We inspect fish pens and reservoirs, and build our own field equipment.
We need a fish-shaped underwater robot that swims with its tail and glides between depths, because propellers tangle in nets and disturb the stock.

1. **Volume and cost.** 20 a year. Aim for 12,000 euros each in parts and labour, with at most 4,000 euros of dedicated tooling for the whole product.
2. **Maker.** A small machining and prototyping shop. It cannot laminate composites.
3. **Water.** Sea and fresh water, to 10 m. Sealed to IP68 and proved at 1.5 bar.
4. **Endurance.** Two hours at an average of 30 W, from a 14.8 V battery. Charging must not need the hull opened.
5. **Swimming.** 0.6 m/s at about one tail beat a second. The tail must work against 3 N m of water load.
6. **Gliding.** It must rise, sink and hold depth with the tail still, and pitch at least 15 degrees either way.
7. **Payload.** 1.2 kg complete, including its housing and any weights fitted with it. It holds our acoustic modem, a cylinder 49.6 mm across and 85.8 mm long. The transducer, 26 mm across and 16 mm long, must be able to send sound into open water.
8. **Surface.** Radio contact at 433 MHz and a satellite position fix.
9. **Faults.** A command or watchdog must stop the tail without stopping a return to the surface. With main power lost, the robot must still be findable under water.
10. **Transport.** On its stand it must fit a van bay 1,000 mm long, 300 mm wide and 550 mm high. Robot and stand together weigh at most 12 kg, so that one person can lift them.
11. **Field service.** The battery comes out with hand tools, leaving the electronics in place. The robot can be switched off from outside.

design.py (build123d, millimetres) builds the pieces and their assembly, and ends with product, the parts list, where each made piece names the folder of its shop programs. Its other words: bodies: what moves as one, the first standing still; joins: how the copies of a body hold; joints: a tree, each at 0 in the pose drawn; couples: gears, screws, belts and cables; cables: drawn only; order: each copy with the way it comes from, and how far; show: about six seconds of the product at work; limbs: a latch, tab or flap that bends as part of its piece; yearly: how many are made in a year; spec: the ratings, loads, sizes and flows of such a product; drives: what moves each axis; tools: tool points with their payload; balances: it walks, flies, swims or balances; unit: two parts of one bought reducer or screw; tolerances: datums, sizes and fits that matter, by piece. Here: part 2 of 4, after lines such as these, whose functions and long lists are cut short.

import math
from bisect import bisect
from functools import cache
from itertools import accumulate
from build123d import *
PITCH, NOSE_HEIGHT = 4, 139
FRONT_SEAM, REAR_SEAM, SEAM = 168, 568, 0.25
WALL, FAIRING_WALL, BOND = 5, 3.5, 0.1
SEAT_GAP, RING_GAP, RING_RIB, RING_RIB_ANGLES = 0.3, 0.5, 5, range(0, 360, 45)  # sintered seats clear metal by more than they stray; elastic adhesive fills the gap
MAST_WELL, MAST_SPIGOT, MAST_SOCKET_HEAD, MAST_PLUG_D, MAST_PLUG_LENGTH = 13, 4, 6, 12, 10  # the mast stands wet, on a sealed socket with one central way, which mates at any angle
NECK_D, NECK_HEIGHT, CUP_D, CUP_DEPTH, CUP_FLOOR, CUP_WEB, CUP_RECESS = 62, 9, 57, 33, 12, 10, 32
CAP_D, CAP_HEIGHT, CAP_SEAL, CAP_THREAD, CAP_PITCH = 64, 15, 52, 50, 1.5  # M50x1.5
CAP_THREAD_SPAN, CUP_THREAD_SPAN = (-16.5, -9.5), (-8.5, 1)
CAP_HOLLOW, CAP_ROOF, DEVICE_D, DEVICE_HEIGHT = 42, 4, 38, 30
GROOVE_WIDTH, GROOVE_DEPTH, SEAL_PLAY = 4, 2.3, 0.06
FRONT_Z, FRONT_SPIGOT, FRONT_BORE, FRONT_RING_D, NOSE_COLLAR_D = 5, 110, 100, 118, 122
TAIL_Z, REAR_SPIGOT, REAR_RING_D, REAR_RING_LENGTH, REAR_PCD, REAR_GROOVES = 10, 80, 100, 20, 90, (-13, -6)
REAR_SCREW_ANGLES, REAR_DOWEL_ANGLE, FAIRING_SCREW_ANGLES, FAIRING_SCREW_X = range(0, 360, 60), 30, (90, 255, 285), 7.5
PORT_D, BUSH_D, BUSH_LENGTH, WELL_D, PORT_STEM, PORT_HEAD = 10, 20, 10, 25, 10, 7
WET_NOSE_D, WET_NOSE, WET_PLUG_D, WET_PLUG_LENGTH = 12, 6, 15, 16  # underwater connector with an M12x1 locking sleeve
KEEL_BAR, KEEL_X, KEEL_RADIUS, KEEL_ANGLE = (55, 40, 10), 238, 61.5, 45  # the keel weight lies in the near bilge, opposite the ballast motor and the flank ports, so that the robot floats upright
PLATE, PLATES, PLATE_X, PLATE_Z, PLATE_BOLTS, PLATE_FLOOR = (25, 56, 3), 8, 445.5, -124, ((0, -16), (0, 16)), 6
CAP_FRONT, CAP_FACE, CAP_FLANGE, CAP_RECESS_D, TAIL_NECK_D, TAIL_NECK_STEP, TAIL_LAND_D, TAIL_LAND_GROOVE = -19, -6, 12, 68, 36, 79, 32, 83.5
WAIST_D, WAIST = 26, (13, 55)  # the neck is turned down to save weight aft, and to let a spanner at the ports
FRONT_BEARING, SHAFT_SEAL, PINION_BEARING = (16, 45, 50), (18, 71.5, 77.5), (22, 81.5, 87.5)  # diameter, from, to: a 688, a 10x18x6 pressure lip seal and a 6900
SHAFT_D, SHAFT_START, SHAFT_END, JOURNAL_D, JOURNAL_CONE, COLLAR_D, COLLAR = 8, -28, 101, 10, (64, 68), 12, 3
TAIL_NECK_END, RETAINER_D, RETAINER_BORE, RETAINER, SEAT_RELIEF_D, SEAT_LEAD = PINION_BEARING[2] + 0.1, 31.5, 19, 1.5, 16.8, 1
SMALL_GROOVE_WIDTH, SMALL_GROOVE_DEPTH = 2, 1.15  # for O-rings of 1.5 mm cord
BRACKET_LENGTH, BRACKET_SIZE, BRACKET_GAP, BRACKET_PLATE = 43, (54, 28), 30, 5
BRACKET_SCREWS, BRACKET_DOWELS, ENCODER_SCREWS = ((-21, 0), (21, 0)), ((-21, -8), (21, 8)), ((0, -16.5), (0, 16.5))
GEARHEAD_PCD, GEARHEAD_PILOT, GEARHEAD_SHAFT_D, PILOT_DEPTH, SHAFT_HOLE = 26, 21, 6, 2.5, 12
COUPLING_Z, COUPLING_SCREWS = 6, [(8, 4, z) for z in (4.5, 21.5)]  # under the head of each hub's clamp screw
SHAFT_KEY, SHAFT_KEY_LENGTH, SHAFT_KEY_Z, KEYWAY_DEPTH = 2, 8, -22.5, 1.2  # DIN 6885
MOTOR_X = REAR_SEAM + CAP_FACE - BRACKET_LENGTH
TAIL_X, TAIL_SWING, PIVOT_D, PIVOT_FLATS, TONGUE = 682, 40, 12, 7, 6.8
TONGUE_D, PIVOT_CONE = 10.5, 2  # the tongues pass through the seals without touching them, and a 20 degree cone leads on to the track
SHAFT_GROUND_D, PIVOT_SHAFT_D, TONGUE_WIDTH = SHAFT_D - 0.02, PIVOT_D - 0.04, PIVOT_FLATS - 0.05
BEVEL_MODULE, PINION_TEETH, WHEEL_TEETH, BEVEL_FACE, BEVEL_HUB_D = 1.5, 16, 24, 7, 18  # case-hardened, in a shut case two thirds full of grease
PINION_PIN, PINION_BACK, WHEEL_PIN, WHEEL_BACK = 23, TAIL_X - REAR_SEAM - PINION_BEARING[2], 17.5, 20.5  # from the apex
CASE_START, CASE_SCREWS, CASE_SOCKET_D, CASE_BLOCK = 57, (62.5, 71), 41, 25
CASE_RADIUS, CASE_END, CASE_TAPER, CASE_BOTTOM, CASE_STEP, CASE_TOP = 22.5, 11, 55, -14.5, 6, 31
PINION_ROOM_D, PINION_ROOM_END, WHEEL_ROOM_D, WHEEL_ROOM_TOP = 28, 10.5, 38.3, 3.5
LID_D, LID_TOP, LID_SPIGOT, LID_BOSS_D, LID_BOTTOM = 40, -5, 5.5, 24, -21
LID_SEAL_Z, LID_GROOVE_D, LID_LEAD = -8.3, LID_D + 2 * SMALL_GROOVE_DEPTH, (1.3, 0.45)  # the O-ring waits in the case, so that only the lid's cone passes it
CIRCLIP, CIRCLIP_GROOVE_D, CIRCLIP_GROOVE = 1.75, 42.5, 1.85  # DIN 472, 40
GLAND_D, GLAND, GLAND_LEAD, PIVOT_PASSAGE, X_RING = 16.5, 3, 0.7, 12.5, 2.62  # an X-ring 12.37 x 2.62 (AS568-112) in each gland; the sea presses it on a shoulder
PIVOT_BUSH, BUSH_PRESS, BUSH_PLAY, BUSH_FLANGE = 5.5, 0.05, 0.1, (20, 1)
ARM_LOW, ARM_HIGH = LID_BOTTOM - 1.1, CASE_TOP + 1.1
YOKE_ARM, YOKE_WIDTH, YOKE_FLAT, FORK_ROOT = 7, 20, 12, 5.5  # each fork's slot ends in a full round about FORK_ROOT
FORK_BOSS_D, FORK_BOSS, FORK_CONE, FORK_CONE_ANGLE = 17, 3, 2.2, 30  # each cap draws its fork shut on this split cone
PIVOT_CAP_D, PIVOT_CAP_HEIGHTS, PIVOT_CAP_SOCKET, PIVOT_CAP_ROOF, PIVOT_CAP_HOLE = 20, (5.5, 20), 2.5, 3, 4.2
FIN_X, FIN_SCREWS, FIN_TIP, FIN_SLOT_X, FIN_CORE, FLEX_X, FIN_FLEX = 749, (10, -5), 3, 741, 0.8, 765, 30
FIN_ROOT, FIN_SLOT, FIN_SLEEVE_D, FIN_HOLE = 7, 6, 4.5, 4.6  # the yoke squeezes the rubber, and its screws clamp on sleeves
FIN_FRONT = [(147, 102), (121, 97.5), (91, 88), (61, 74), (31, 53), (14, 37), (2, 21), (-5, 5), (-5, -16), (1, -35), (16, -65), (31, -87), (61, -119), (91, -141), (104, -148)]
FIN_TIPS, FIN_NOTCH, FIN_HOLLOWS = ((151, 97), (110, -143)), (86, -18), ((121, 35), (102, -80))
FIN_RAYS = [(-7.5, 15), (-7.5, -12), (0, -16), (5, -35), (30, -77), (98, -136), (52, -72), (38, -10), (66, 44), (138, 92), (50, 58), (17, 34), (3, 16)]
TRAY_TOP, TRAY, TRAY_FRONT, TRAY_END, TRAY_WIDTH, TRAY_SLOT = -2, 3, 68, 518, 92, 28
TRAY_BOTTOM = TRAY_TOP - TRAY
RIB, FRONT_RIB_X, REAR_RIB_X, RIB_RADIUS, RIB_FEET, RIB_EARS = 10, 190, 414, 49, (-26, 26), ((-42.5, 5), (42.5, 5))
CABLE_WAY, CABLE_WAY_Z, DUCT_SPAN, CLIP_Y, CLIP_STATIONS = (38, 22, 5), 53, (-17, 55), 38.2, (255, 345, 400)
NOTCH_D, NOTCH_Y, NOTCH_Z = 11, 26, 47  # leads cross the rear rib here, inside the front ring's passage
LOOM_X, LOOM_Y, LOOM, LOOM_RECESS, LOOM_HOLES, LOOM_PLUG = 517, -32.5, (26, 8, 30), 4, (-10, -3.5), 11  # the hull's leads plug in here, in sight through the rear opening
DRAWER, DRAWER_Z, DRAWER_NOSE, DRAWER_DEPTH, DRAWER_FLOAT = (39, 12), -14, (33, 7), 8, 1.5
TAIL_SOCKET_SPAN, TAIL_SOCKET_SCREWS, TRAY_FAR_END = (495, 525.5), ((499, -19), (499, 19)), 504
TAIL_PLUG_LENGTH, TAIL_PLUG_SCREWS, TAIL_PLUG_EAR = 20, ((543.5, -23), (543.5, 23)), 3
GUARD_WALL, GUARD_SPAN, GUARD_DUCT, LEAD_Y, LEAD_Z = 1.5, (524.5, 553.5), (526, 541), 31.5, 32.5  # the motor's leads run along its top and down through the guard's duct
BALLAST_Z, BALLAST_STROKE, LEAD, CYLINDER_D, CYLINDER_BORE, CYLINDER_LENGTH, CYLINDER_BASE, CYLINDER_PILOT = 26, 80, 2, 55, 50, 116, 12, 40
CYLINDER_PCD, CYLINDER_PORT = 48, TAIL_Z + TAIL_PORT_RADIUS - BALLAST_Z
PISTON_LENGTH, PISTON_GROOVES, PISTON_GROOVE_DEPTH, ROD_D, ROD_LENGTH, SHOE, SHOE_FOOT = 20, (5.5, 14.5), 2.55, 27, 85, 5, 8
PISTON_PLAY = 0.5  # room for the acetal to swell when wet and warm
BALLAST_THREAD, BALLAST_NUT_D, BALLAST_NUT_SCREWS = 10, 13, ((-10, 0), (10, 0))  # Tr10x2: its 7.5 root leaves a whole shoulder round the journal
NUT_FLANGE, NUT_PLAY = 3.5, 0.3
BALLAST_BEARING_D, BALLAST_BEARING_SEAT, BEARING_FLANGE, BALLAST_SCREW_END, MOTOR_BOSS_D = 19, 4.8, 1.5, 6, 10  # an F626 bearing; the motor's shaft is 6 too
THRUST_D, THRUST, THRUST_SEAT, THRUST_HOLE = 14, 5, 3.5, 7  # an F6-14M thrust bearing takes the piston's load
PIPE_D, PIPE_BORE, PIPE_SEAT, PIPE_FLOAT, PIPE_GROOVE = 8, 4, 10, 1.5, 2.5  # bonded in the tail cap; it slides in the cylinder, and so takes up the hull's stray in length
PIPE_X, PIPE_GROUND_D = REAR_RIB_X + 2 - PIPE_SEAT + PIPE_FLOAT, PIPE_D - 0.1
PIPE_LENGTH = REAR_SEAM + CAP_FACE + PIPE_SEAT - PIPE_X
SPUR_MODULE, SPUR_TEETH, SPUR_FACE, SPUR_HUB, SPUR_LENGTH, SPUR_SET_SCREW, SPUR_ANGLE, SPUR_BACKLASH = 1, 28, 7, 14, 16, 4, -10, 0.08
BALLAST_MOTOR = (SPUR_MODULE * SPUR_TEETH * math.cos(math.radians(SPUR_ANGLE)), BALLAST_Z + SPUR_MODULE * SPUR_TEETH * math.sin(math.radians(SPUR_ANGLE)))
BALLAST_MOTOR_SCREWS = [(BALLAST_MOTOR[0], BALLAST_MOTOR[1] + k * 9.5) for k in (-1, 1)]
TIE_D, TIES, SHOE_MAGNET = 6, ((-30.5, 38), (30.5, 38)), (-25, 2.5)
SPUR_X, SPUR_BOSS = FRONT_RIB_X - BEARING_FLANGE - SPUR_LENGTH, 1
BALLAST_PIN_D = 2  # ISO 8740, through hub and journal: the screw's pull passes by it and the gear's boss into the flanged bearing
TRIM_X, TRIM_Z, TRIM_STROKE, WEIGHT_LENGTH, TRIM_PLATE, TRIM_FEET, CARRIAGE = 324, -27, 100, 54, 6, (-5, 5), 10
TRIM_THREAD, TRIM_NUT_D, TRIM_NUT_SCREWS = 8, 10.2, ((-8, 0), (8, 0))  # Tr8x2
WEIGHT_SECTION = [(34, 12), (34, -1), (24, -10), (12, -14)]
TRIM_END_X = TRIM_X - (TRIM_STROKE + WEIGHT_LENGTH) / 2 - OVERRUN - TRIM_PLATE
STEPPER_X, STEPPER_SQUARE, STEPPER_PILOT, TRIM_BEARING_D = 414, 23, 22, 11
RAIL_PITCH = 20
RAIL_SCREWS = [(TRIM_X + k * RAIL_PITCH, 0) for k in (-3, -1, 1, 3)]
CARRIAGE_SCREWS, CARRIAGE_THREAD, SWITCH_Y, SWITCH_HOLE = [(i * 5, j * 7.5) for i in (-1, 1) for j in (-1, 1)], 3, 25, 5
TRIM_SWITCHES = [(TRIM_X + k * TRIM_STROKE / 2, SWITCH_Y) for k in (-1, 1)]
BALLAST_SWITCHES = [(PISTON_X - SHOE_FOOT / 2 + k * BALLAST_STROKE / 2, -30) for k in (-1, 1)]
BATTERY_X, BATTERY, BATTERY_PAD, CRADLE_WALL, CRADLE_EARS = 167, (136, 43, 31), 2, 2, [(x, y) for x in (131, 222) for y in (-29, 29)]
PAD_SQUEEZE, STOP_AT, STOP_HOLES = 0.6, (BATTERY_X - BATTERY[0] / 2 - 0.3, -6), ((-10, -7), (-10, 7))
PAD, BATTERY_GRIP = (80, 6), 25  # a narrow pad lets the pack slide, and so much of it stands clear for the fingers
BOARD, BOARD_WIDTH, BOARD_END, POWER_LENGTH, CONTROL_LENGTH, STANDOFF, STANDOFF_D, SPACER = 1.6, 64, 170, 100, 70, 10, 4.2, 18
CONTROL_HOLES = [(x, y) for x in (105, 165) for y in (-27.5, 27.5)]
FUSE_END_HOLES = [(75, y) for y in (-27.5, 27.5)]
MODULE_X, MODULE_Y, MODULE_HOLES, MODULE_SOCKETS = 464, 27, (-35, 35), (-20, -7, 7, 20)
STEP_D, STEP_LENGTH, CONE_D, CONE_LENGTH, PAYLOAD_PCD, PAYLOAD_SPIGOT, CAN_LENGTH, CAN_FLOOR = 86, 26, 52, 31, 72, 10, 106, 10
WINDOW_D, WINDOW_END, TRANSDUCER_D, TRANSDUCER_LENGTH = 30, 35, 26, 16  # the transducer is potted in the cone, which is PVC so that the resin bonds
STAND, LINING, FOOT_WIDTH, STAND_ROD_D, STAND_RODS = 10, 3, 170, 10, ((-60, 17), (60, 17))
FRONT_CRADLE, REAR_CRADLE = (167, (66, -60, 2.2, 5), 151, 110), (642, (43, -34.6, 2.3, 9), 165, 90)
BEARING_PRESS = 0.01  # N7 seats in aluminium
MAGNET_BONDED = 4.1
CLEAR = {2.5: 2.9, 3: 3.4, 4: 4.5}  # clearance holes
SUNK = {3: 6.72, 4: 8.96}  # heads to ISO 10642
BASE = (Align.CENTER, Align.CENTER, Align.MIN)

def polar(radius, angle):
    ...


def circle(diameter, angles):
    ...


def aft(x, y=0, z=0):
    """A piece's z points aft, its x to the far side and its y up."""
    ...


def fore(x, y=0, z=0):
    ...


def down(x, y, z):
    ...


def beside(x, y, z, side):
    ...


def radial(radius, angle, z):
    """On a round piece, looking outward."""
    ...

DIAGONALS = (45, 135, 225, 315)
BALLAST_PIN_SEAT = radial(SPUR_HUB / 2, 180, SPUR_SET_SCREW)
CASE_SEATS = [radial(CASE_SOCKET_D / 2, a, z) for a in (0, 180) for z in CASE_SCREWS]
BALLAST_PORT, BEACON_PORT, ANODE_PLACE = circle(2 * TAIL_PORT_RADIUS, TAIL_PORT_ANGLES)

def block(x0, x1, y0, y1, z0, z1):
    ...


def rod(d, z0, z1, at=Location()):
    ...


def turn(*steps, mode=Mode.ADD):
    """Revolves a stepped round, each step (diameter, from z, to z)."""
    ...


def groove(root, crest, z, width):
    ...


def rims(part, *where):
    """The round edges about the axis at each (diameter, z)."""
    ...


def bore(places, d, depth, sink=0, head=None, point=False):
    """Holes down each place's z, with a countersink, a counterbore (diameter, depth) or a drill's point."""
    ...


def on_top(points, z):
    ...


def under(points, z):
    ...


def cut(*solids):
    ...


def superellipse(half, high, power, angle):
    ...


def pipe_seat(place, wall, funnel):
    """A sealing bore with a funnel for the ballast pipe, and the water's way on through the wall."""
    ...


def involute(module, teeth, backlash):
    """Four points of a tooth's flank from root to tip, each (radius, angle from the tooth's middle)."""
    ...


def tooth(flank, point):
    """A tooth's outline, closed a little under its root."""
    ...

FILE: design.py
# ---------------------------------------------------------------- tail drive
def make_tail_cap():
    """Bearings and seal go in from aft, each past a relief into a seat of its own."""
    spigot, neck, land = (d - SEAL_PLAY for d in (REAR_SPIGOT, TAIL_NECK_D, TAIL_LAND_D))
    small, large = FRONT_BEARING[0] - BEARING_PRESS, PINION_BEARING[0] - BEARING_PRESS
    mouths = FRONT_BEARING[2] + SEAT_LEAD, SHAFT_SEAL[2] + SEAT_LEAD
    with BuildPart() as cap:
        turn((spigot, CAP_FRONT, 0), (REAR_RING_D, 0, CAP_FLANGE), (neck, CAP_FLANGE, TAIL_NECK_STEP), (land, TAIL_NECK_STEP, TAIL_NECK_END))
        turn((CAP_RECESS_D, CAP_FRONT, CAP_FACE), (14, CAP_FACE, FRONT_BEARING[1]), (small, FRONT_BEARING[1], mouths[0]), (SEAT_RELIEF_D, mouths[0], SHAFT_SEAL[1]),
             (*SHAFT_SEAL[:2], mouths[1]), (RETAINER_BORE, mouths[1], PINION_BEARING[1]), (large, PINION_BEARING[1], TAIL_NECK_END), mode=Mode.SUBTRACT)
        for seat, relief, z in ((small, SEAT_RELIEF_D, FRONT_BEARING[2]), (SHAFT_SEAL[0], RETAINER_BORE, SHAFT_SEAL[2])):
            with Locations((0, 0, z)):
                Cone(seat / 2, relief / 2, SEAT_LEAD, align=BASE, mode=Mode.SUBTRACT)
        chamfer(rims(cap, (spigot, CAP_FRONT), (REAR_RING_D, CAP_FLANGE)), 1)
        chamfer(rims(cap, (large, TAIL_NECK_END), (land, TAIL_NECK_END), (neck, TAIL_NECK_STEP), (CAP_RECESS_D, CAP_FRONT)), 0.5)
        for z in REAR_GROOVES:
            groove(REAR_SPIGOT - 2 * GROOVE_DEPTH, spigot, z, GROOVE_WIDTH)
        groove(WAIST_D, neck, sum(WAIST) / 2, WAIST[1] - WAIST[0])
        groove(TAIL_LAND_D - 2 * SMALL_GROOVE_DEPTH, land, TAIL_LAND_GROOVE, SMALL_GROOVE_WIDTH)
        bore(on_top(circle(REAR_PCD, REAR_SCREW_ANGLES), CAP_FLANGE), CLEAR[4], CAP_FLANGE + 0.5)
        bore(under(circle(REAR_PCD, [REAR_DOWEL_ANGLE]), 0), 3.1, 7, point=True)
        bore([Pos(*BEACON_PORT, CAP_FLANGE)], PORT_D, CAP_FLANGE - CAP_FACE + 0.5)
        bore([Pos(*ANODE_PLACE, CAP_FLANGE)], 4, 9)
        pipe_seat(down(*BALLAST_PORT, CAP_FACE), CAP_FLANGE - CAP_FACE, funnel=10)
        bore([seat * Pos(0, 0, (neck - CASE_SOCKET_D) / 2) for seat in CASE_SEATS], 3, 6.5)
        bore(under(BRACKET_SCREWS, CAP_FACE), 4, 8.5)
        bore(under(BRACKET_DOWELS, CAP_FACE), 3, 7, point=True)
        bore(under(ENCODER_SCREWS, CAP_FACE), 3, 7)
        bore([radial(REAR_RING_D / 2, a, FAIRING_SCREW_X) for a in FAIRING_SCREW_ANGLES], 4, 8)
    return cap.part


def make_bearing_retainer():
    with BuildPart() as ring:
        with BuildSketch():
            Circle(RETAINER_D / 2)
            Circle(RETAINER_BORE / 2, mode=Mode.SUBTRACT)
        extrude(amount=RETAINER)
    return ring.part


def shaft_key(d, z, length=SHAFT_KEY_LENGTH):
    """A round-ended key as it sits in the near side of a shaft."""
    with BuildPart() as key:
        with BuildSketch(Plane(radial(d / 2 - KEYWAY_DEPTH, 180, z))):
            SlotOverall(length, SHAFT_KEY)
        extrude(amount=SHAFT_KEY)
    return key.part


def make_drive_shaft():
    """Hardened and ground. A cone leads the seal's lip onto its track, which lies clear of keyway and pin hole."""
    d, collar, keyway = SHAFT_GROUND_D, PINION_BEARING[1] - COLLAR, shaft_key(SHAFT_D, SHAFT_KEY_Z)
    with BuildPart() as shaft:
        turn((d, SHAFT_START, JOURNAL_CONE[1]), (JOURNAL_D, JOURNAL_CONE[1], collar), (COLLAR_D, collar, PINION_BEARING[1]), (JOURNAL_D, PINION_BEARING[1], SHAFT_END))
        with Locations((0, 0, JOURNAL_CONE[0])):
            Cone(d / 2, JOURNAL_D / 2, JOURNAL_CONE[1] - JOURNAL_CONE[0], align=BASE)
        chamfer(rims(shaft, (d, SHAFT_START), (JOURNAL_D, SHAFT_END)), 0.5)
        cut(keyway)
        bore([radial(JOURNAL_D / 2, 0, TAIL_X - REAR_SEAM - PINION_PIN)], 3, JOURNAL_D + 1)
    return shaft.part


def make_motor_bracket():
    width, height = BRACKET_SIZE
    with BuildPart() as bracket:
        with BuildSketch(Plane.XZ):
            Rectangle(width, BRACKET_LENGTH, align=(Align.CENTER, Align.MIN))
            with Locations((0, BRACKET_PLATE)):
                Rectangle(BRACKET_GAP, BRACKET_LENGTH, align=(Align.CENTER, Align.MIN), mode=Mode.SUBTRACT)
        extrude(amount=height / 2, both=True)
        bore([down(0, 0, 0)], SHAFT_HOLE, BRACKET_PLATE + 3, head=(GEARHEAD_PILOT + 0.05, PILOT_DEPTH))
        bore(under(BRACKET_SCREWS, 0), CLEAR[4], BRACKET_LENGTH + 1)
        bore(on_top(BRACKET_DOWELS, BRACKET_LENGTH), 3.1, 7, point=True)
        bore(on_top(circle(GEARHEAD_PCD, DIAGONALS), BRACKET_PLATE), CLEAR[3], BRACKET_PLATE + 1, sink=SUNK[3])
        bore([radial(height / 2, 270, x - MOTOR_X) * Pos(0, -y, 0) for x, y in TAIL_PLUG_SCREWS], 3, 7)
    return bracket.part


def make_coupling_guard():
    """Shuts the bracket's gap above and below, and carries the motor's leads past it in a duct. The tail plug's screws clamp it."""
    (width, height), (start, end) = BRACKET_SIZE, GUARD_SPAN
    side, top, reach = width / 2 + SEAT_GAP, height / 2 + SEAT_GAP, 2 * LEAD_Y - width / 2 - SEAT_GAP
    with BuildPart() as guard:
        with BuildSketch(Plane.YZ.offset(start)) as outline:
            Polygon((-width / 2, -height / 2 - GUARD_WALL), (side + GUARD_WALL, -height / 2 - GUARD_WALL), (side + GUARD_WALL, top + GUARD_WALL), (-width / 2, top + GUARD_WALL),
                    (-width / 2, top), (side, top), (side, -height / 2), (-width / 2, -height / 2), align=None)
            fillet(outline.vertices().group_by(Axis.X)[-1], GUARD_WALL)
        extrude(amount=end - start)
        add(block(GUARD_DUCT[0] - GUARD_WALL, GUARD_DUCT[1] + GUARD_WALL, side, reach, -10, 10) - block(*GUARD_DUCT, side + GUARD_WALL, reach - GUARD_WALL, -11, 11))
        bore(under(TAIL_PLUG_SCREWS, -height / 2 - GUARD_WALL), CLEAR[3], GUARD_WALL + 1)
    return guard.part


def gland(mouth):
    """Takes an X-ring from the sea's side, and then the bush that shuts it in."""
    bore([mouth], GLAND_D, PIVOT_BUSH + GLAND, sink=GLAND_D + 2 * GLAND_LEAD)


def make_gear_case():
    """Plugs onto the tail cap's neck, over the pinion; the wheel and the pivot shaft go in from below."""
    front = REAR_SEAM + CASE_START - TAIL_X
    mouth, floor, step = fore(front, 0, TAIL_Z), down(0, 0, CASE_BOTTOM), TAIL_NECK_STEP + 0.5 - CASE_START
    with BuildPart() as case:
        with BuildSketch(Plane.XY.offset(CASE_BOTTOM)):
            Circle(CASE_RADIUS)
            Rectangle(CASE_BLOCK, 2 * CASE_RADIUS, align=(Align.MAX, Align.CENTER))
        extrude(amount=CASE_STEP - CASE_BOTTOM)
        with BuildSketch(Plane.XY.offset(CASE_STEP)):
            with BuildLine():
                x, y = polar(CASE_END, CASE_TAPER)
                knee = x - (CASE_RADIUS - y) * math.tan(math.radians(CASE_TAPER))
                Polyline((x, y), (knee, CASE_RADIUS), (-CASE_BLOCK, CASE_RADIUS), (-CASE_BLOCK, -CASE_RADIUS), (knee, -CASE_RADIUS), (x, -y))
                ThreePointArc((x, -y), (CASE_END, 0), (x, y))
            make_face()
        extrude(amount=CASE_TOP - CASE_STEP)
        add(rod(CASE_SOCKET_D, front + CASE_BLOCK, 0, mouth))
        bore([mouth], TAIL_NECK_D, step, sink=TAIL_NECK_D + 1)
        bore([mouth * Pos(0, 0, -step)], TAIL_LAND_D, TAIL_NECK_END + RETAINER - CASE_START - step, sink=TAIL_LAND_D + 1.6)
        bore([mouth], PINION_ROOM_D, -front - PINION_ROOM_END)
        bore([floor], LID_D, LID_TOP - CASE_BOTTOM, sink=LID_D + 1.4)
        turn((CIRCLIP_GROOVE_D, LID_TOP - LID_SPIGOT - CIRCLIP_GROOVE, LID_TOP - LID_SPIGOT), mode=Mode.SUBTRACT)
        turn((LID_GROOVE_D, LID_SEAL_Z - SMALL_GROOVE_WIDTH / 2, LID_SEAL_Z + SMALL_GROOVE_WIDTH / 2), mode=Mode.SUBTRACT)
        turn((WHEEL_ROOM_D, LID_TOP, WHEEL_ROOM_TOP), (PIVOT_PASSAGE, WHEEL_ROOM_TOP, CASE_TOP), mode=Mode.SUBTRACT)
        gland(Pos(0, 0, CASE_TOP))
        bore([aft(REAR_SEAM - TAIL_X, 0, TAIL_Z) * seat for seat in CASE_SEATS], CLEAR[3], 4, sink=SUNK[3])
    return case.part


def make_case_lid():
    spigot, low, (lead, narrower) = LID_D - SEAL_PLAY, LID_TOP - LID_SPIGOT, LID_LEAD
    with BuildPart() as lid:
        turn((LID_BOSS_D, LID_BOTTOM, low), (spigot, low, LID_TOP - lead))
        with Locations((0, 0, LID_TOP - lead)):
            Cone(spigot / 2, spigot / 2 - narrower, lead, align=BASE)
        chamfer(rims(lid, (LID_BOSS_D, LID_BOTTOM)), 0.5)
        bore([Pos(0, 0, LID_TOP)], PIVOT_PASSAGE, LID_TOP - LID_BOTTOM, head=(BEVEL_HUB_D + 1, LID_TOP - TAIL_Z + WHEEL_BACK + 0.5))
        gland(down(0, 0, LID_BOTTOM))
    return lid.part


def make_pivot_bush():
    outside, inside, (flange, rise) = GLAND_D + BUSH_PRESS, PIVOT_D + BUSH_PLAY, BUSH_FLANGE
    with BuildPart() as bush:
        turn((outside, -PIVOT_BUSH, 0), (flange, 0, rise))
        turn((inside, -PIVOT_BUSH, rise), mode=Mode.SUBTRACT)
        chamfer(rims(bush, (outside, -PIVOT_BUSH), (inside, -PIVOT_BUSH)), 0.3)
    return bush.part


def make_pivot_shaft():
    d, low, high, flat = PIVOT_SHAFT_D, ARM_LOW - TONGUE, ARM_HIGH + TONGUE, TONGUE_WIDTH / 2
    with BuildPart() as shaft:
        turn((TONGUE_D, low, ARM_LOW + PIVOT_CONE), (d, ARM_LOW + PIVOT_CONE, ARM_HIGH - PIVOT_CONE), (TONGUE_D, ARM_HIGH - PIVOT_CONE, high))
        with Locations(Pos(0, 0, ARM_HIGH - PIVOT_CONE), down(0, 0, ARM_LOW + PIVOT_CONE)):
            Cone(d / 2, TONGUE_D / 2, PIVOT_CONE, align=BASE)
        chamfer(rims(shaft, (TONGUE_D, low), (TONGUE_D, high)), 0.5)
        cut(*(block(-d, d, *y, *z) for y in ((flat, d), (-d, -flat)) for z in ((low - 1, ARM_LOW), (ARM_HIGH, high + 1))))
        bore([Pos(0, 0, high), down(0, 0, low)], 4, 11)
        bore([radial(d / 2, 90, TAIL_Z - WHEEL_PIN)], 3, PIVOT_D + 1)
    return shaft.part


def fork_cone(height):
    """Begins at the full width of a fork's boss."""
    return Solid.make_cone(FORK_BOSS_D / 2, FORK_BOSS_D / 2 - height * math.tan(math.radians(FORK_CONE_ANGLE)), height)


def make_yoke():
    top, bottom, half = ARM_HIGH + YOKE_ARM, ARM_LOW - YOKE_ARM, YOKE_WIDTH / 2
    with BuildPart() as yoke:
        with BuildSketch(Plane.XZ) as outline:
            with BuildLine():
                Polyline((70, 20), (42, top - 2), (YOKE_FLAT, top), (0, top), (0, ARM_HIGH), (41, ARM_HIGH))
                ThreePointArc((41, ARM_HIGH), (52, 5), (43, ARM_LOW))
                Polyline((43, ARM_LOW), (0, ARM_LOW), (0, bottom), (YOKE_FLAT, bottom), (44, bottom + 2), (69, -14))
                ThreePointArc((69, -14), (79, 3), (70, 20))
            make_face()
            fillet([v for v in outline.vertices() if 40 < v.X < 44 and ARM_LOW - 1 < v.Y < ARM_HIGH + 1], 5)
        extrude(amount=half, both=True)
        for face in (Pos(0, 0, top), down(0, 0, bottom)):
            add([rod(YOKE_WIDTH, -YOKE_ARM, 0, face), rod(FORK_BOSS_D, 0, FORK_BOSS - FORK_CONE, face), face * Pos(0, 0, FORK_BOSS - FORK_CONE) * fork_cone(FORK_CONE)])
        with BuildSketch():
            SlotCenterPoint((-half, 0), (FORK_ROOT, 0), PIVOT_FLATS)
        extrude(amount=50, both=True, mode=Mode.SUBTRACT)
        cut(block(FIN_SLOT_X - TAIL_X, 90, -FIN_SLOT / 2, FIN_SLOT / 2, -50, 50))
        seats = [beside(FIN_X - TAIL_X, -half, z, -1) for z in FIN_SCREWS]
        bore(seats, 3, YOKE_WIDTH + 1)
        bore(seats, CLEAR[3], half)
    return yoke.part


def pivot_cap(height):
    """Its cone closes a fork on the shaft's flats, and keeps the yoke from sliding off."""
    seat = PIVOT_CAP_SOCKET + PIVOT_CAP_ROOF
    with BuildPart() as cap:
        turn((PIVOT_CAP_D, 0, height))
        chamfer(rims(cap, (PIVOT_CAP_D, height)), 1)
        cut(fork_cone(PIVOT_CAP_SOCKET), rod(PIVOT_CAP_HOLE, 0, seat), rod(8, seat, height + 1))
    return cap.part


def make_upper_pivot_cap():
    return pivot_cap(PIVOT_CAP_HEIGHTS[0])


def make_lower_pivot_cap():
    return pivot_cap(PIVOT_CAP_HEIGHTS[1])


def fin_outline():
    with BuildSketch() as outline:
        with BuildLine():
            Spline(*FIN_FRONT)
            RadiusArc(FIN_FRONT[-1], FIN_TIPS[1], -4.5)
            ThreePointArc(FIN_TIPS[1], FIN_HOLLOWS[1], FIN_NOTCH)
            ThreePointArc(FIN_NOTCH, FIN_HOLLOWS[0], FIN_TIPS[0])
            RadiusArc(FIN_TIPS[0], FIN_FRONT[0], -3.8)
        make_face()
    return outline.sketch


def make_fin_core():
    """A broad root and two tapering rays, so that it bends evenly; the rubber closes round them."""
    with BuildPart() as core:
        with BuildSketch(Plane.XY.offset(-FIN_CORE / 2)) as outline:
            Polygon(*FIN_RAYS, align=None)
            fillet(outline.vertices(), 2)
            with Locations([(0, z) for z in FIN_SCREWS]):
                Circle(FIN_HOLE / 2, mode=Mode.SUBTRACT)
        extrude(amount=FIN_CORE)
    return core.part


def fin_blade():
    root = FLEX_X - FIN_X
    outline = fin_outline()
    with BuildPart() as blade:
        extrude(outline, amount=FIN_ROOT, both=True)
        with BuildSketch(Plane.XZ):
            Polygon((-20, -FIN_ROOT / 2), (root, -FIN_ROOT / 2), (160, -FIN_TIP / 2), (160, FIN_TIP / 2), (root, FIN_ROOT / 2), (-20, FIN_ROOT / 2), align=None)
        extrude(amount=160, both=True, mode=Mode.INTERSECT)
        bore(on_top([(0, z) for z in FIN_SCREWS], FIN_ROOT / 2), FIN_HOLE, FIN_ROOT + 1)
    return blade.part


def make_fin():
    blade, core = fin_blade(), make_fin_core()
    with BuildPart() as fin:
        add(blade)
        cut(core)
    return fin.part


# ---------------------------------------------------------------- chassis
TRAY_SUNK_ABOVE = [(x + TRIM_PLATE / 2, y) for x in (TRIM_END_X, STEPPER_X - TRIM_PLATE) for y in TRIM_FEET]
TRAY_SUNK_BELOW = [(x + RIB / 2, y) for x in (FRONT_RIB_X, REAR_RIB_X) for y in RIB_FEET]
MODULE_SCREWS = [(MODULE_X + x, side * MODULE_Y) for side in (1, -1) for x in MODULE_HOLES]
SWITCH_SCREWS = [(x - SWITCH_HOLE, y) for x, y in BALLAST_SWITCHES + TRIM_SWITCHES]
LOOM_SCREWS = [(LOOM_X + x, LOOM_Y) for x in LOOM_HOLES]
STOP_SCREWS = [(STOP_AT[0] + x, STOP_AT[1] + y) for x, y in STOP_HOLES]
TRAY_TAPPED = [*CRADLE_EARS, *STOP_SCREWS, *MODULE_SCREWS, *SWITCH_SCREWS]

def make_tray():
    half, slot = TRAY_WIDTH / 2, REAR_RIB_X + RIB + 2
    with BuildPart() as tray:
        with BuildSketch(Plane.XY.offset(TRAY_BOTTOM)) as outline:
            near, far = ([(TRAY_FRONT, half - 12), (FRONT_RIB_X - 16, half - 12), (FRONT_RIB_X - 4, half), (end - 10, half), (end, half - 6), (end, TRAY_SLOT / 2), (slot, TRAY_SLOT / 2)]
                         for end in (TRAY_END, TRAY_FAR_END))
            Polygon(*[(x, -y) for x, y in near], *far[::-1], align=None)
            fillet(outline.vertices(), 3)
        extrude(amount=TRAY)
        bore(on_top(TRAY_TAPPED, TRAY_TOP), 3, TRAY + 1)
        bore(on_top(LOOM_SCREWS, TRAY_TOP), CLEAR[3], TRAY + 1)
        bore(on_top(CONTROL_HOLES + FUSE_END_HOLES, TRAY_TOP), STANDOFF_D, TRAY + 1)
        bore(on_top([*TRAY_SUNK_ABOVE, *TAIL_SOCKET_SCREWS], TRAY_TOP) + under(TRAY_SUNK_BELOW, TRAY_BOTTOM), CLEAR[3], TRAY + 1, sink=SUNK[3])
        bore(on_top(RAIL_SCREWS, TRAY_TOP), CLEAR[4], TRAY + 1, sink=SUNK[4])
    return tray.part


def rib_feet():
    bore([Plane((y, TRAY_TOP, RIB / 2), (1, 0, 0), (0, -1, 0)).location for y in RIB_FEET], 3, 8)


def rib_outline(half):
    """As much of the front ring's passage as lies above the tray."""
    with BuildSketch() as outline:
        with Locations((0, FRONT_Z)):
            Circle(RIB_RADIUS)
        with Locations((0, TRAY_TOP)):
            Rectangle(2 * half, 60, align=(Align.CENTER, Align.MIN), mode=Mode.INTERSECT)
    return outline.sketch


def make_front_rib():
    outline = rib_outline(RIB_RADIUS - 1)
    with BuildPart() as rib:
        with BuildSketch() as plate:
            add(outline)
            with Locations((-26, 20)):  # cable ways
                RectangleRounded(20, 20, 7, mode=Mode.SUBTRACT)
            with Locations((0, CABLE_WAY_Z)):
                RectangleRounded(*CABLE_WAY, mode=Mode.SUBTRACT)
            fillet(plate.vertices().group_by(Axis.Y)[-1], 1.5)
        extrude(amount=RIB)
        bore([Pos(0, BALLAST_Z, RIB)], THRUST_HOLE, RIB + 1, head=(THRUST_D + 0.2, THRUST_SEAT))
        bore([down(0, BALLAST_Z, 0)], BALLAST_BEARING_D - BEARING_PRESS, BALLAST_BEARING_SEAT, sink=BALLAST_BEARING_D + 0.6)
        bore([Pos(*BALLAST_MOTOR, RIB)], MOTOR_BOSS_D, RIB + 1)
        bore(under(BALLAST_MOTOR_SCREWS, 0), CLEAR[3], RIB + 1, sink=SUNK[3])
        bore(on_top(TIES, RIB), CLEAR[3], RIB + 1)
        bore(on_top(RIB_EARS, RIB), CLEAR[4], RIB + 1)
        rib_feet()
    return rib.part


def make_rear_rib():
    outline = rib_outline(36)
    with BuildPart() as rib:
        with BuildSketch() as plate:
            add(outline)
            with Locations((-NOTCH_Y, NOTCH_Z), (NOTCH_Y, NOTCH_Z)):
                Circle(NOTCH_D / 2, mode=Mode.SUBTRACT)
            fillet([v for v in plate.vertices() if math.dist((abs(v.X), v.Y), (NOTCH_Y, NOTCH_Z)) < NOTCH_D / 2 + 0.1], 1)
        extrude(amount=RIB)
        bore([Pos(0, BALLAST_Z, RIB)], CYLINDER_PILOT + 0.3, RIB + 1)
        bore(on_top([(y, BALLAST_Z + z) for y, z in circle(CYLINDER_PCD, DIAGONALS)] + list(TIES), RIB), CLEAR[3], RIB + 1)
        rib_feet()
    return rib.part


def make_cable_duct():
    """Lines the front rib's cable way, and keeps the leads off the gears and the lead screw."""
    width, height, corner = CABLE_WAY
    with BuildPart() as duct:
        with BuildSketch(Plane.XY.offset(DUCT_SPAN[0])):
            RectangleRounded(width - 0.8, height - 2 * BOND, corner)
            RectangleRounded(width - 3.8, height - 2 * BOND - 3, corner - 1.5, mode=Mode.SUBTRACT)
            with Locations((0, corner + 2 - height / 2)):
                Rectangle(width, height, align=(Align.CENTER, Align.MIN), mode=Mode.SUBTRACT)
        extrude(amount=DUCT_SPAN[1] - DUCT_SPAN[0])
    return duct.part


def make_tie_rod():
    length = REAR_RIB_X - FRONT_RIB_X - RIB
    with BuildPart() as tie:
        Cylinder(TIE_D / 2, length, align=BASE)
        bore([Pos(0, 0, length), down(0, 0, 0)], 3, 8)
    return tie.part


def make_battery_cradle():
    """Open and short in front: with the nose and the stop off, the pack is pinched and drawn out."""
    length, width, height = BATTERY
    depth = height + BATTERY_PAD - PAD_SQUEEZE
    with BuildPart() as cradle:
        with BuildSketch():
            RectangleRounded(length + 2 * CRADLE_WALL + 0.6, width + 2 * CRADLE_WALL + 0.6, 2)
        extrude(amount=-depth - CRADLE_WALL)
        chamfer(cradle.faces().sort_by(Axis.Z)[0].edges(), 1.8)
        with BuildSketch():
            with Locations([(x - BATTERY_X, 0) for x, y in CRADLE_EARS if y > 0]):
                SlotOverall(2 * CRADLE_EARS[1][1] + 10, 10, rotation=90)
        extrude(amount=-3)
        cut(block(-length, length / 2 + 0.3, -width / 2 - 0.3, width / 2 + 0.3, -depth, 1), block(-length, BATTERY_GRIP - length / 2, -width, width, -2 * height, 1))
        bore(on_top([(x - BATTERY_X, y) for x, y in CRADLE_EARS], 0), CLEAR[3], 4)
    return cradle.part


def make_battery_stop():
    with BuildPart() as stop:
        add([block(-15, 0, -12, 12, -3, 0), block(-4, 0, -12, 12, -20, 0)])
        with BuildSketch(Plane.XZ):
            Polygon((-15, -3), (-4, -20), (-4, -3), align=None)
        extrude(amount=2, both=True)
        bore(on_top(STOP_HOLES, 0), CLEAR[3], 4)
    return stop.part


def make_battery_pad():
    with BuildPart() as pad:
        with BuildSketch():
            RectangleRounded(*PAD, 2)
        extrude(amount=BATTERY_PAD)
    return pad.part


def make_keel_weight():
    with BuildPart() as bar:
        Box(*KEEL_BAR)
    return bar.part


def make_ballast_plate():
    with BuildPart() as plate:
        with BuildSketch():
            RectangleRounded(*PLATE[:2], 3)
            with Locations(*PLATE_BOLTS):
                Circle(2.5, mode=Mode.SUBTRACT)
        extrude(amount=PLATE[2])
    return plate.part


def circuit_board(length, holes):
    middle = BOARD_END - length / 2
    with BuildPart() as board:
        with BuildSketch():
            RectangleRounded(length, BOARD_WIDTH, 2)
            with Locations([(x - middle, y) for x, y in holes]):
                Circle(1.6, mode=Mode.SUBTRACT)
        extrude(amount=BOARD)
    return board.part


def make_power_board():
    return circuit_board(POWER_LENGTH, CONTROL_HOLES + FUSE_END_HOLES)


def make_control_board():
    return circuit_board(CONTROL_LENGTH, CONTROL_HOLES)


# ---------------------------------------------------------------- ballast and trim
def make_ballast_cylinder():
    with BuildPart() as cylinder:
        turn((CYLINDER_D, -CYLINDER_LENGTH, 0), (CYLINDER_PILOT, 0, 2))
        turn((CYLINDER_BORE, -CYLINDER_LENGTH, -CYLINDER_BASE), mode=Mode.SUBTRACT)
        chamfer(rims(cylinder, (CYLINDER_BORE, -CYLINDER_LENGTH)), 1)
        chamfer(rims(cylinder, (CYLINDER_PILOT, 2)), 0.5)
        pipe_seat(Pos(0, CYLINDER_PORT, 2), CYLINDER_BASE + 2, funnel=14)
        bore(on_top(circle(CYLINDER_PCD, DIAGONALS), 0), 3, 7)
    return cylinder.part


def make_ballast_pipe():
    with BuildPart() as pipe:
        turn((PIPE_GROUND_D, 0, PIPE_LENGTH))
        turn((PIPE_BORE, 0, PIPE_LENGTH), mode=Mode.SUBTRACT)
        chamfer(rims(pipe, (PIPE_GROUND_D, 0), (PIPE_GROUND_D, PIPE_LENGTH)), 0.5)
        groove(PIPE_D - 2 * SMALL_GROOVE_DEPTH, PIPE_GROUND_D, PIPE_GROOVE, SMALL_GROOVE_WIDTH)
    return pipe.part


def make_piston():
    head, end = CYLINDER_BORE - PISTON_PLAY, ROD_LENGTH + PISTON_LENGTH
    with BuildPart() as piston:
        turn((ROD_D, 0, ROD_LENGTH), (head, ROD_LENGTH, end))
        chamfer(rims(piston, (head, end), (head, ROD_LENGTH), (ROD_D, 0)), 0.8)
        for z in PISTON_GROOVES:
            groove(CYLINDER_BORE - 2 * PISTON_GROOVE_DEPTH, head, ROD_LENGTH + z, GROOVE_WIDTH)
        bore([down(0, 0, 0)], BALLAST_NUT_D + NUT_PLAY, BALLAST_STROKE + 12, point=True)
        bore(under(BALLAST_NUT_SCREWS, 0), 3, 9)
    return piston.part


def make_piston_shoe():
    """Slides on the tray, so that the piston can't turn, and carries the magnet past the switches."""
    floor, side = TRAY_TOP + 0.5 - BALLAST_Z, SHOE_MAGNET[0]
    with BuildPart() as shoe:
        with BuildSketch() as outline:
            Polygon((side, floor), (14, floor), (14, 14), (-14, 14), (-14, floor + 14), (side, floor + 10), align=None)
            fillet(outline.vertices(), 1)
        extrude(amount=SHOE)
        with BuildSketch():
            add(outline.sketch)
            with Locations((0, floor)):
                Rectangle(60, 2 * SHOE_FOOT, mode=Mode.INTERSECT)
        extrude(amount=SHOE - SHOE_FOOT)
        bore([Pos(0, 0, SHOE)], BALLAST_NUT_D + 2 * SEAT_GAP, SHOE + 1)
        bore(on_top(BALLAST_NUT_SCREWS, SHOE), CLEAR[3], SHOE + 1)
        bore([Plane((side, SHOE_MAGNET[1] - BALLAST_Z, SHOE - SHOE_FOOT / 2), z_dir=(-1, 0, 0)).location], MAGNET_BONDED + 0.2, 4)
    return shoe.part


def make_spur_gear():
    """Its teeth lie next to the rib, close to the bearings. Both gears are alike; only the screw's is pinned."""
    flank, hub = involute(SPUR_MODULE, SPUR_TEETH, SPUR_BACKLASH), SPUR_LENGTH - SPUR_BOSS - SPUR_FACE
    blank = tooth(flank, lambda r, a: Vector(r * math.cos(a), r * math.sin(a), hub))
    with BuildPart() as gear:
        turn((SPUR_HUB, 0, hub), (2 * flank[0][0], hub, hub + SPUR_FACE), (8.5, hub + SPUR_FACE, SPUR_LENGTH))
        with PolarLocations(0, SPUR_TEETH):
            add(Solid.extrude(Face(blank), (0, 0, SPUR_FACE)))
        bore([Pos(0, 0, SPUR_LENGTH)], BALLAST_SCREW_END, SPUR_LENGTH + 1)
        bore([radial(SPUR_HUB / 2, 90, SPUR_SET_SCREW)], 3, SPUR_HUB / 2)
        bore([BALLAST_PIN_SEAT], BALLAST_PIN_D, SPUR_HUB + 1)
    return gear.part


def make_trim_weight():
    top, bottom = WEIGHT_SECTION[0][1], WEIGHT_SECTION[-1][1]
    with BuildPart() as weight:
        with BuildSketch(Plane.YZ):
            Polygon(*WEIGHT_SECTION[::-1], *[(-y, z) for y, z in WEIGHT_SECTION], align=None)
        extrude(amount=WEIGHT_LENGTH / 2, both=True)
        bore([aft(WEIGHT_LENGTH / 2)], TRIM_NUT_D + NUT_PLAY, WEIGHT_LENGTH + 1)
        bore([aft(WEIGHT_LENGTH / 2, *p) for p in TRIM_NUT_SCREWS], 3, 8)
        bore(under(CARRIAGE_SCREWS, bottom), CLEAR[3], top - bottom + 1, head=(6, 3.5))
        bore([Pos(0, SWITCH_Y, top)], MAGNET_BONDED, 4)
    return weight.part


def trim_bracket():
    top = TRAY_BOTTOM - TRIM_Z
    with BuildPart() as bracket:
        with BuildSketch() as outline:
            Polygon((-15, top), (-15, -15), (15, -15), (15, top), align=None)
            fillet(outline.vertices().group_by(Axis.Y)[0], 3)
        extrude(amount=TRIM_PLATE)
        bore([Plane((y, top, TRIM_PLATE / 2), (1, 0, 0), (0, 1, 0)).location for y in TRIM_FEET], 3, 6)
    return bracket.part


STEPPER_SCREWS = circle(STEPPER_SQUARE * math.sqrt(2), DIAGONALS)


def make_stepper_bracket():
    plate = trim_bracket()
    with BuildPart() as bracket:
        add(plate)
        bore([Pos(0, 0, TRIM_PLATE)], STEPPER_PILOT + 0.3, TRIM_PLATE + 1)
        bore(on_top(STEPPER_SCREWS, TRIM_PLATE), CLEAR[2.5], TRIM_PLATE + 1)
    return bracket.part


def make_end_bracket():
    plate = trim_bracket()
    with BuildPart() as bracket:
        add(plate)
        bore([Pos(0, 0, TRIM_PLATE)], TRIM_BEARING_D - BEARING_PRESS, TRIM_PLATE + 1)
    return bracket.part


# ---------------------------------------------------------------- payload and stand
def make_payload_can():
    with BuildPart() as can:
        turn((CYLINDER_D, -CAN_LENGTH, 0))
        turn((PORT_D, -CAN_LENGTH, CAN_FLOOR - CAN_LENGTH), (CYLINDER_BORE, CAN_FLOOR - CAN_LENGTH, 0), mode=Mode.SUBTRACT)
        chamfer(rims(can, (CYLINDER_BORE, 0), (CYLINDER_D, -CAN_LENGTH)), 1)
    return can.part


def make_payload_cap():
    spigot = CYLINDER_BORE - 0.1
    with BuildPart() as cap:
        turn((spigot, -PAYLOAD_SPIGOT, 0), (STEP_D, 0, STEP_LENGTH))
        with Locations((0, 0, STEP_LENGTH)):
            Cone(CONE_D / 2, 2, CONE_LENGTH, align=BASE)
        turn((38, -PAYLOAD_SPIGOT, WINDOW_END - TRANSDUCER_LENGTH), (WINDOW_D, WINDOW_END - TRANSDUCER_LENGTH, WINDOW_END), mode=Mode.SUBTRACT)
        chamfer(rims(cap, (spigot, -PAYLOAD_SPIGOT), (STEP_D, STEP_LENGTH)), 1)
        groove(CYLINDER_BORE - 2 * GROOVE_DEPTH, spigot, -PAYLOAD_SPIGOT / 2, GROOVE_WIDTH)
        bore(on_top(circle(PAYLOAD_PCD, DIAGONALS), STEP_LENGTH), CLEAR[4], STEP_LENGTH + 0.5, sink=SUNK[4])
    return cap.part


def cradle_seat(cradle, grow):
    """Points of the hull's belly in a cradle's plane, from horn to horn."""
    x, (half, bottom, power, mid), top, _ = cradle
    level = NOSE_HEIGHT + x * math.tan(math.radians(PITCH)) + mid / math.cos(math.radians(PITCH))
    deep = (mid - bottom) / math.cos(math.radians(PITCH)) + grow
    start = math.asin(((level - top) / deep) ** (power / 2))
    points = [superellipse(half + grow, deep, power, start + (math.pi - 2 * start) * k / 16) for k in range(17)]
    return [(y, level - z) for y, z in points]


def cradle(which):
    seat, top, waist, foot = cradle_seat(which, LINING), which[2], which[3] / 2, FOOT_WIDTH / 2
    horn = seat[0][0] + 9
    with BuildPart() as plate:
        with BuildSketch():
            with BuildLine():
                Spline(*seat)
                for s, end in ((1, seat[0]), (-1, seat[-1])):
                    Polyline(end, (s * horn, top), (s * horn, top - 30))
                    ThreePointArc((s * horn, top - 30), (s * waist, 70), (s * foot, 8))
                    Polyline((s * foot, 8), (s * foot, 0), (s * 45, 0))
                ThreePointArc((45, 0), (0, 20), (-45, 0))
            make_face()
        extrude(amount=STAND)
        bore(on_top(STAND_RODS, STAND), STAND_ROD_D + 0.1, STAND + 1)
    return plate.part


def make_front_cradle():
    return cradle(FRONT_CRADLE)


def make_rear_cradle():
    return cradle(REAR_CRADLE)


def make_stand_rod():
    with BuildPart() as bar:
        Cylinder(STAND_ROD_D / 2, REAR_CRADLE[0] - FRONT_CRADLE[0] + STAND, align=BASE)
    return bar.part


# ---------------------------------------------------------------- bought parts
def round_part(outside, inside=()):
    with BuildPart() as part:
        turn(*outside)
        if inside:
            turn(*inside, mode=Mode.SUBTRACT)
    return part.part


@cache
def screw(standard, d, length):
    head = {"ISO4762": {2.5: (4.5, 2.5), 3: (5.5, 3), 4: (7, 4)}, "ISO7380": {3: (5.7, 1.65), 4: (7.6, 2.2)}}.get(standard, {}).get(d)
    with BuildPart() as part:
        turn((d, -length, 0))
        chamfer(rims(part, (d, -length)), 0.12 * d)
        if standard == "ISO4762":
            turn((head[0], 0, head[1]))
        elif standard == "ISO7380":
            with BuildSketch(Plane.XZ):
                with BuildLine():
                    Polyline((0.4 * d, head[1]), (0, head[1]), (0, 0), (head[0] / 2, 0), (head[0] / 2, 0.25))
                    RadiusArc((head[0] / 2, 0.25), (0.4 * d, head[1]), -0.9 * d)
                make_face()
            revolve(axis=Axis.Z)
        elif standard == "ISO10642":
            Cone(d / 2, SUNK[d] / 2, (SUNK[d] - d) / 2, align=(Align.CENTER, Align.CENTER, Align.MAX))
        with BuildSketch(Plane.XY.offset(head[1] if head else 0)):
            RegularPolygon({"ISO4762": 0.4, "ISO4026": 0.25}.get(standard, 0.32) * d, 6, major_radius=False)
        extrude(amount=-0.4 * d, mode=Mode.SUBTRACT)
    return part.part


@cache
def o_ring(d, cord):
    with BuildPart() as ring:
        Torus((d + cord) / 2, cord / 2)
    return ring.part


@cache
def dowel(d, length):
    with BuildPart() as pin:
        turn((d, 0, length))
        chamfer(rims(pin, (d, 0), (d, length)), 0.1 * d)
    return pin.part


@cache
def sleeve(outside, inside, z0, z1):
    return round_part([(outside, z0, z1)], [(inside, z0, z1)] * bool(inside))


def hexagon(flats, height, outside=(), inside=()):
    with BuildPart() as part:
        with BuildSketch():
            RegularPolygon(flats / 2, 6, major_radius=False)
        extrude(amount=height)
        for step in outside:
            turn(step)
        for step in inside:
            turn(step, mode=Mode.SUBTRACT)
    return part.part


def port_fitting(flats, height, stem, outside=(), inside=()):
    return hexagon(flats, height, [(PORT_D, -stem, 0), *outside], inside)


def make_charging_socket():
    body_ = port_fitting(16, 3, 14, [(15, 3, 6.5)])
    with BuildPart() as socket_:
        add(body_)
        with BuildSketch(Plane.XY.offset(6.5)):  # the cap undoes with a 6 mm key
            RegularPolygon(3, 6, major_radius=False)
        extrude(amount=-3, mode=Mode.SUBTRACT)
    return socket_.part


def make_circlip():
    outside = CIRCLIP_GROOVE_D / 2
    with BuildPart() as ring:
        with BuildSketch():
            Circle(outside)
            Circle(outside - 3.5, mode=Mode.SUBTRACT)
            with Locations(circle(LID_D - 6.4, (166, 194))):
                Circle(3)
                Circle(1.25, mode=Mode.SUBTRACT)
            with Locations((-outside, 0)):
                Rectangle(20, 3, mode=Mode.SUBTRACT)
        extrude(amount=-CIRCLIP)
    return ring.part


def make_x_ring():
    """Drawn as its gland closes it on the shaft."""
    lobe = X_RING / 4.5
    with BuildPart() as ring:
        with BuildSketch(Plane.XZ):
            with Locations(((GLAND_D + PIVOT_SHAFT_D) / 4, 0)):
                RectangleRounded(X_RING, X_RING, lobe)
                with PolarLocations(X_RING / 2 + 0.5, 4):
                    Circle(0.8, mode=Mode.SUBTRACT)
        revolve(axis=Axis.Z)
    return ring.part


def make_mast_socket():
    body_, tip = port_fitting(16, MAST_SOCKET_HEAD, PORT_STEM, [(8, MAST_SOCKET_HEAD, MAST_SOCKET_HEAD + WET_NOSE)]), MAST_SOCKET_HEAD + WET_NOSE
    with BuildPart() as socket_:
        add(body_)
        chamfer(rims(socket_, (8, tip)), 0.8)
    return socket_.part


def make_mast_plug():
    with BuildPart() as plug:
        turn((MAST_PLUG_D, 0, MAST_PLUG_LENGTH))
        bore([down(0, 0, 0)], 8.1, WET_NOSE + 0.1, sink=9.7)
    return plug.part


def keyed_mouth(width, height):
    """Its sloping ends let a plug in one way up only."""
    with BuildSketch() as outline:
        Trapezoid(width, height, 75)
    return outline.sketch


def make_loom_socket():
    length, width, height = LOOM
    mouth = keyed_mouth(height - 3, width - 2)
    with BuildPart() as socket_:
        Box(*LOOM, align=BASE)
        extrude(aft(length / 2, 0, height / 2) * Rot(0, 0, 90) * mouth, amount=LOOM_RECESS, dir=(-1, 0, 0), mode=Mode.SUBTRACT)
        with BuildSketch(Plane.XY.offset(height / 2)):  # the latch rides up this ramp
            with Locations((length / 2, -width / 2)):
                Polygon((0, 0), (-2.5, 0), (-2.5, -0.6), (-2, -0.6), align=None)
        extrude(amount=3, both=True)
        bore(under([(x, 0) for x in LOOM_HOLES], 0), 3, 6)
    return socket_.part


def make_loom_plug():
    length, width, height = LOOM
    nose = keyed_mouth(height - 3.2, width - 2.2)
    with BuildPart() as plug:
        add(block(length / 2, length / 2 + LOOM_PLUG, -width / 2, width / 2, 0, height))
        extrude(aft(length / 2, 0, height / 2) * Rot(0, 0, 90) * nose, amount=LOOM_RECESS - 0.1, dir=(-1, 0, 0))
        with BuildSketch(Plane.XY.offset(height / 2)):  # latch
            with Locations((length / 2, -width / 2)):
                Polygon((LOOM_PLUG, 0), (LOOM_PLUG - 2, 0), (LOOM_PLUG - 2, -0.8), (-2.6, -0.8), (-2.6, -0.1), (-3.6, -0.1), (-5, -0.8), (-5, -1.8), (LOOM_PLUG, -1.8), align=None)
        extrude(amount=3, both=True)
    return plug.part


def make_tail_socket():
    """A funnel finds the plug's nose; the contacts float behind it."""
    (start, end), (width, height), top = TAIL_SOCKET_SPAN, DRAWER, TRAY_BOTTOM - DRAWER_Z
    mouth = keyed_mouth(*(size + 1 for size in DRAWER_NOSE))
    with BuildPart() as socket_:
        add(block(start, end, -width / 2, width / 2, -height / 2, height / 2))
        add([rod(9, -height / 2, top, Pos(*p)) for p in TAIL_SOCKET_SCREWS])
        extrude(aft(end) * mouth, amount=DRAWER_DEPTH, dir=(-1, 0, 0), mode=Mode.SUBTRACT)
        chamfer(socket_.faces().sort_by(Axis.X)[-1].inner_wires()[0].edges(), 1.2)
        bore(on_top(TAIL_SOCKET_SCREWS, top), 3, 7)
    return socket_.part


def make_tail_plug():
    start, (width, height), top = TAIL_SOCKET_SPAN[1] + DRAWER_FLOAT, DRAWER, TAIL_Z - BRACKET_SIZE[1] / 2 - GUARD_WALL - DRAWER_Z
    x, nose = TAIL_PLUG_SCREWS[0][0], keyed_mouth(*DRAWER_NOSE)
    with BuildPart() as plug:
        add(block(start, start + TAIL_PLUG_LENGTH, -width / 2, width / 2, -height / 2, height / 2))
        add(block(x - 3.5, x + 3.5, -BRACKET_SIZE[0] / 2, BRACKET_SIZE[0] / 2, top - TAIL_PLUG_EAR, top))
        extrude(aft(start) * nose, amount=DRAWER_DEPTH, dir=(-1, 0, 0))
        chamfer(plug.faces().sort_by(Axis.X)[0].edges(), 0.8)
        bore(on_top(TAIL_PLUG_SCREWS, top), CLEAR[3], TAIL_PLUG_EAR + 1)
    return plug.part


def make_cable_clip():
    with BuildPart() as clip:
        add(block(-4, 4, -3, 3, 0, 10))
        cut(block(-5, 5, -2.2, 2.2, 0.8, 9.2))
    return clip.part


def make_turret_device():
    return round_part([(DEVICE_D, 0, DEVICE_HEIGHT)], [(14, 0, 12)])


def make_beacon_gel():
    """Fills the cap round the beacon, so that its sound meets no air."""
    low, top = CAP_THREAD_SPAN[0], DEVICE_HEIGHT - CUP_FLOOR - NECK_HEIGHT
    return round_part([(CAP_HOLLOW, low, CAP_HEIGHT - CAP_ROOF)], [(DEVICE_D, low, top)])


def make_modem():
    return round_part([(CYLINDER_BORE - 0.4, 0.1, CAN_LENGTH - CAN_FLOOR - PAYLOAD_SPIGOT - 0.1)], [(16, 0, 14)])


def make_tail_motor():
    with BuildPart() as motor:
        turn((26, -93, -85), (30, -85, -43), (32, -43, 0), (GEARHEAD_PILOT, 0, 2))
        turn((GEARHEAD_SHAFT_D + 0.1, -10, 2), mode=Mode.SUBTRACT)
        bore(on_top(circle(GEARHEAD_PCD, DIAGONALS), 0), 3, 6)
    return motor.part


def flatted(d, z0, z1, flat_from):
    with BuildPart() as shaft:
        turn((d, z0, z1))
        cut(block(-d, d, d / 2 - 0.5, d, flat_from, z1 + 1))
    return shaft.part


def make_tail_motor_shaft():
    key = shaft_key(GEARHEAD_SHAFT_D, 13, 10)
    with BuildPart() as shaft:
        turn((GEARHEAD_SHAFT_D, -9.9, 19))
        add(key)
    return shaft.part


def make_coupling():
    """Each hub is keyed, and slit so that its screw clamps it on the shaft."""
    seats = [Plane(p, z_dir=(0, 1, 0)).location for p in COUPLING_SCREWS]
    with BuildPart() as coupling:
        turn((25, 0, 9), (24, 9, 17), (25, 17, 26))
        for d, z0, z1 in ((GEARHEAD_SHAFT_D, 0, 13), (SHAFT_D, 13, 26)):
            cut(rod(d, z0, z1), block(-d / 2 - 1, 0, -SHAFT_KEY / 2, SHAFT_KEY / 2, z0, z1))
        cut(block(0, 13, -0.5, 0.5, 0, 9), block(0, 13, -0.5, 0.5, 17, 26), block(0, 13, 0, 13, 8.4, 9), block(0, 13, 0, 13, 17, 17.6))
        cut(*(rod(d, z0, z1, seat) for seat in seats for d, z0, z1 in ((6, 0, 10), (CLEAR[3], -4, 0), (3, -15, -4))))
    return coupling.part


def make_encoder():
    with BuildPart() as case:
        turn((26, 0, 8))
        with BuildSketch():
            SlotOverall(2 * ENCODER_SCREWS[1][1] + 7, 7, rotation=90)
        extrude(amount=2)
        turn((12.1, 0, 8), mode=Mode.SUBTRACT)
        bore(on_top(ENCODER_SCREWS, 2), 3.2, 3)
    return case.part


def bevel_gear(teeth, mate, bore_d, back, pin, nose=0):
    """Straight bevel gear with its apex at the origin and its hub toward +z; a nose on the hub meets only a bearing's inner ring."""
    cone, hub = math.atan2(teeth, mate), BEVEL_HUB_D
    radius, height = BEVEL_MODULE * teeth / 2, BEVEL_MODULE * mate / 2
    toe, virtual = 1 - BEVEL_FACE / math.hypot(radius, height), radius / math.cos(cone)

    def point(r, a):
        out = r * math.cos(a) - virtual
        return Vector(radius + out * math.cos(cone), r * math.sin(a), height - out * math.sin(cone))
    flank = involute(BEVEL_MODULE, teeth / math.cos(cone), 0.1)
    one = Solid.make_loft([tooth(flank, point), tooth(flank, lambda r, a: point(r, a) * toe)], ruled=True)
    heel, tip = point(flank[0][0], 0) * 1.01, point(flank[0][0], 0) * (toe - 0.01)
    with BuildPart() as gear:
        with BuildSketch(Plane.XZ):
            Polygon((bore_d / 2, tip.Z), (tip.X, tip.Z), (heel.X, heel.Z), (heel.X - 1, heel.Z + 0.8), (hub / 2, heel.Z + 0.8), (hub / 2, back), (bore_d / 2, back), align=None)
        revolve(axis=Axis.Z)
        if nose:
            groove(COLLAR_D, hub, back, 2 * nose)
        with PolarLocations(0, teeth, 180 / teeth * (teeth < mate)):
            add(one)
        bore([radial(hub / 2, 0 if teeth < mate else 90, pin)], 3, hub + 1)
    return gear.part


def lead_nut(thread_d, d, boss, screws):
    with BuildPart() as nut:
        turn((d, -boss, 13.5), (2 * screws[1][0] + 6, 0, NUT_FLANGE))
        turn((thread_d + 0.05, -boss, 13.5), mode=Mode.SUBTRACT)
        bore(on_top(screws, NUT_FLANGE), CLEAR[3], NUT_FLANGE + 0.2)
    return nut.part


def make_ballast_screw():
    """The journal is turned below the thread's root, and the shoulder that is left bears on the thrust bearing."""
    shoulder = FRONT_RIB_X + RIB - THRUST_SEAT + THRUST - SPUR_X
    with BuildPart() as shaft:
        turn((BALLAST_SCREW_END, 0, shoulder), (BALLAST_THREAD, shoulder, shoulder + 102))
        cut(block(-4, 4, 2.5, 4, -1, 2 * SPUR_SET_SCREW))
        bore([BALLAST_PIN_SEAT], BALLAST_PIN_D, SPUR_HUB)  # drilled through the gear's hub once the end play is set
    return shaft.part


def make_ballast_motor():
    with BuildPart() as motor:
        turn((25, -36, 0), (24.4, -79, -36), (22, -88, -79), (MOTOR_BOSS_D - 0.05, 0, 2.5))
        turn((BALLAST_SCREW_END + 0.1, -8, 2.5), mode=Mode.SUBTRACT)
        bore(on_top([(0, z - BALLAST_MOTOR[1]) for _, z in BALLAST_MOTOR_SCREWS], 0), 3, 6)
    return motor.part


def make_stepper():
    with BuildPart() as motor:
        with BuildSketch() as outline:
            Rectangle(28, 28)
            chamfer(outline.vertices(), 1)
        extrude(amount=-45)
        turn((STEPPER_PILOT, 0, 2))
        turn((8.1, -20, 2), mode=Mode.SUBTRACT)
        bore(on_top(STEPPER_SCREWS, 0), 2.5, 5)
    return motor.part


def make_trim_screw():
    reach = STEPPER_X - TRIM_END_X
    return round_part([(TRIM_THREAD, -19.9, reach - TRIM_PLATE), (5, reach - TRIM_PLATE, reach)])


RAIL_HOLES = [(k * RAIL_PITCH, 0) for k in range(-3, 4)]


def make_rail():
    with BuildPart() as rail:
        Box(135, 9, 6.5, align=BASE)
        bore(on_top(RAIL_HOLES, 6.5), 4, 7)
    return rail.part
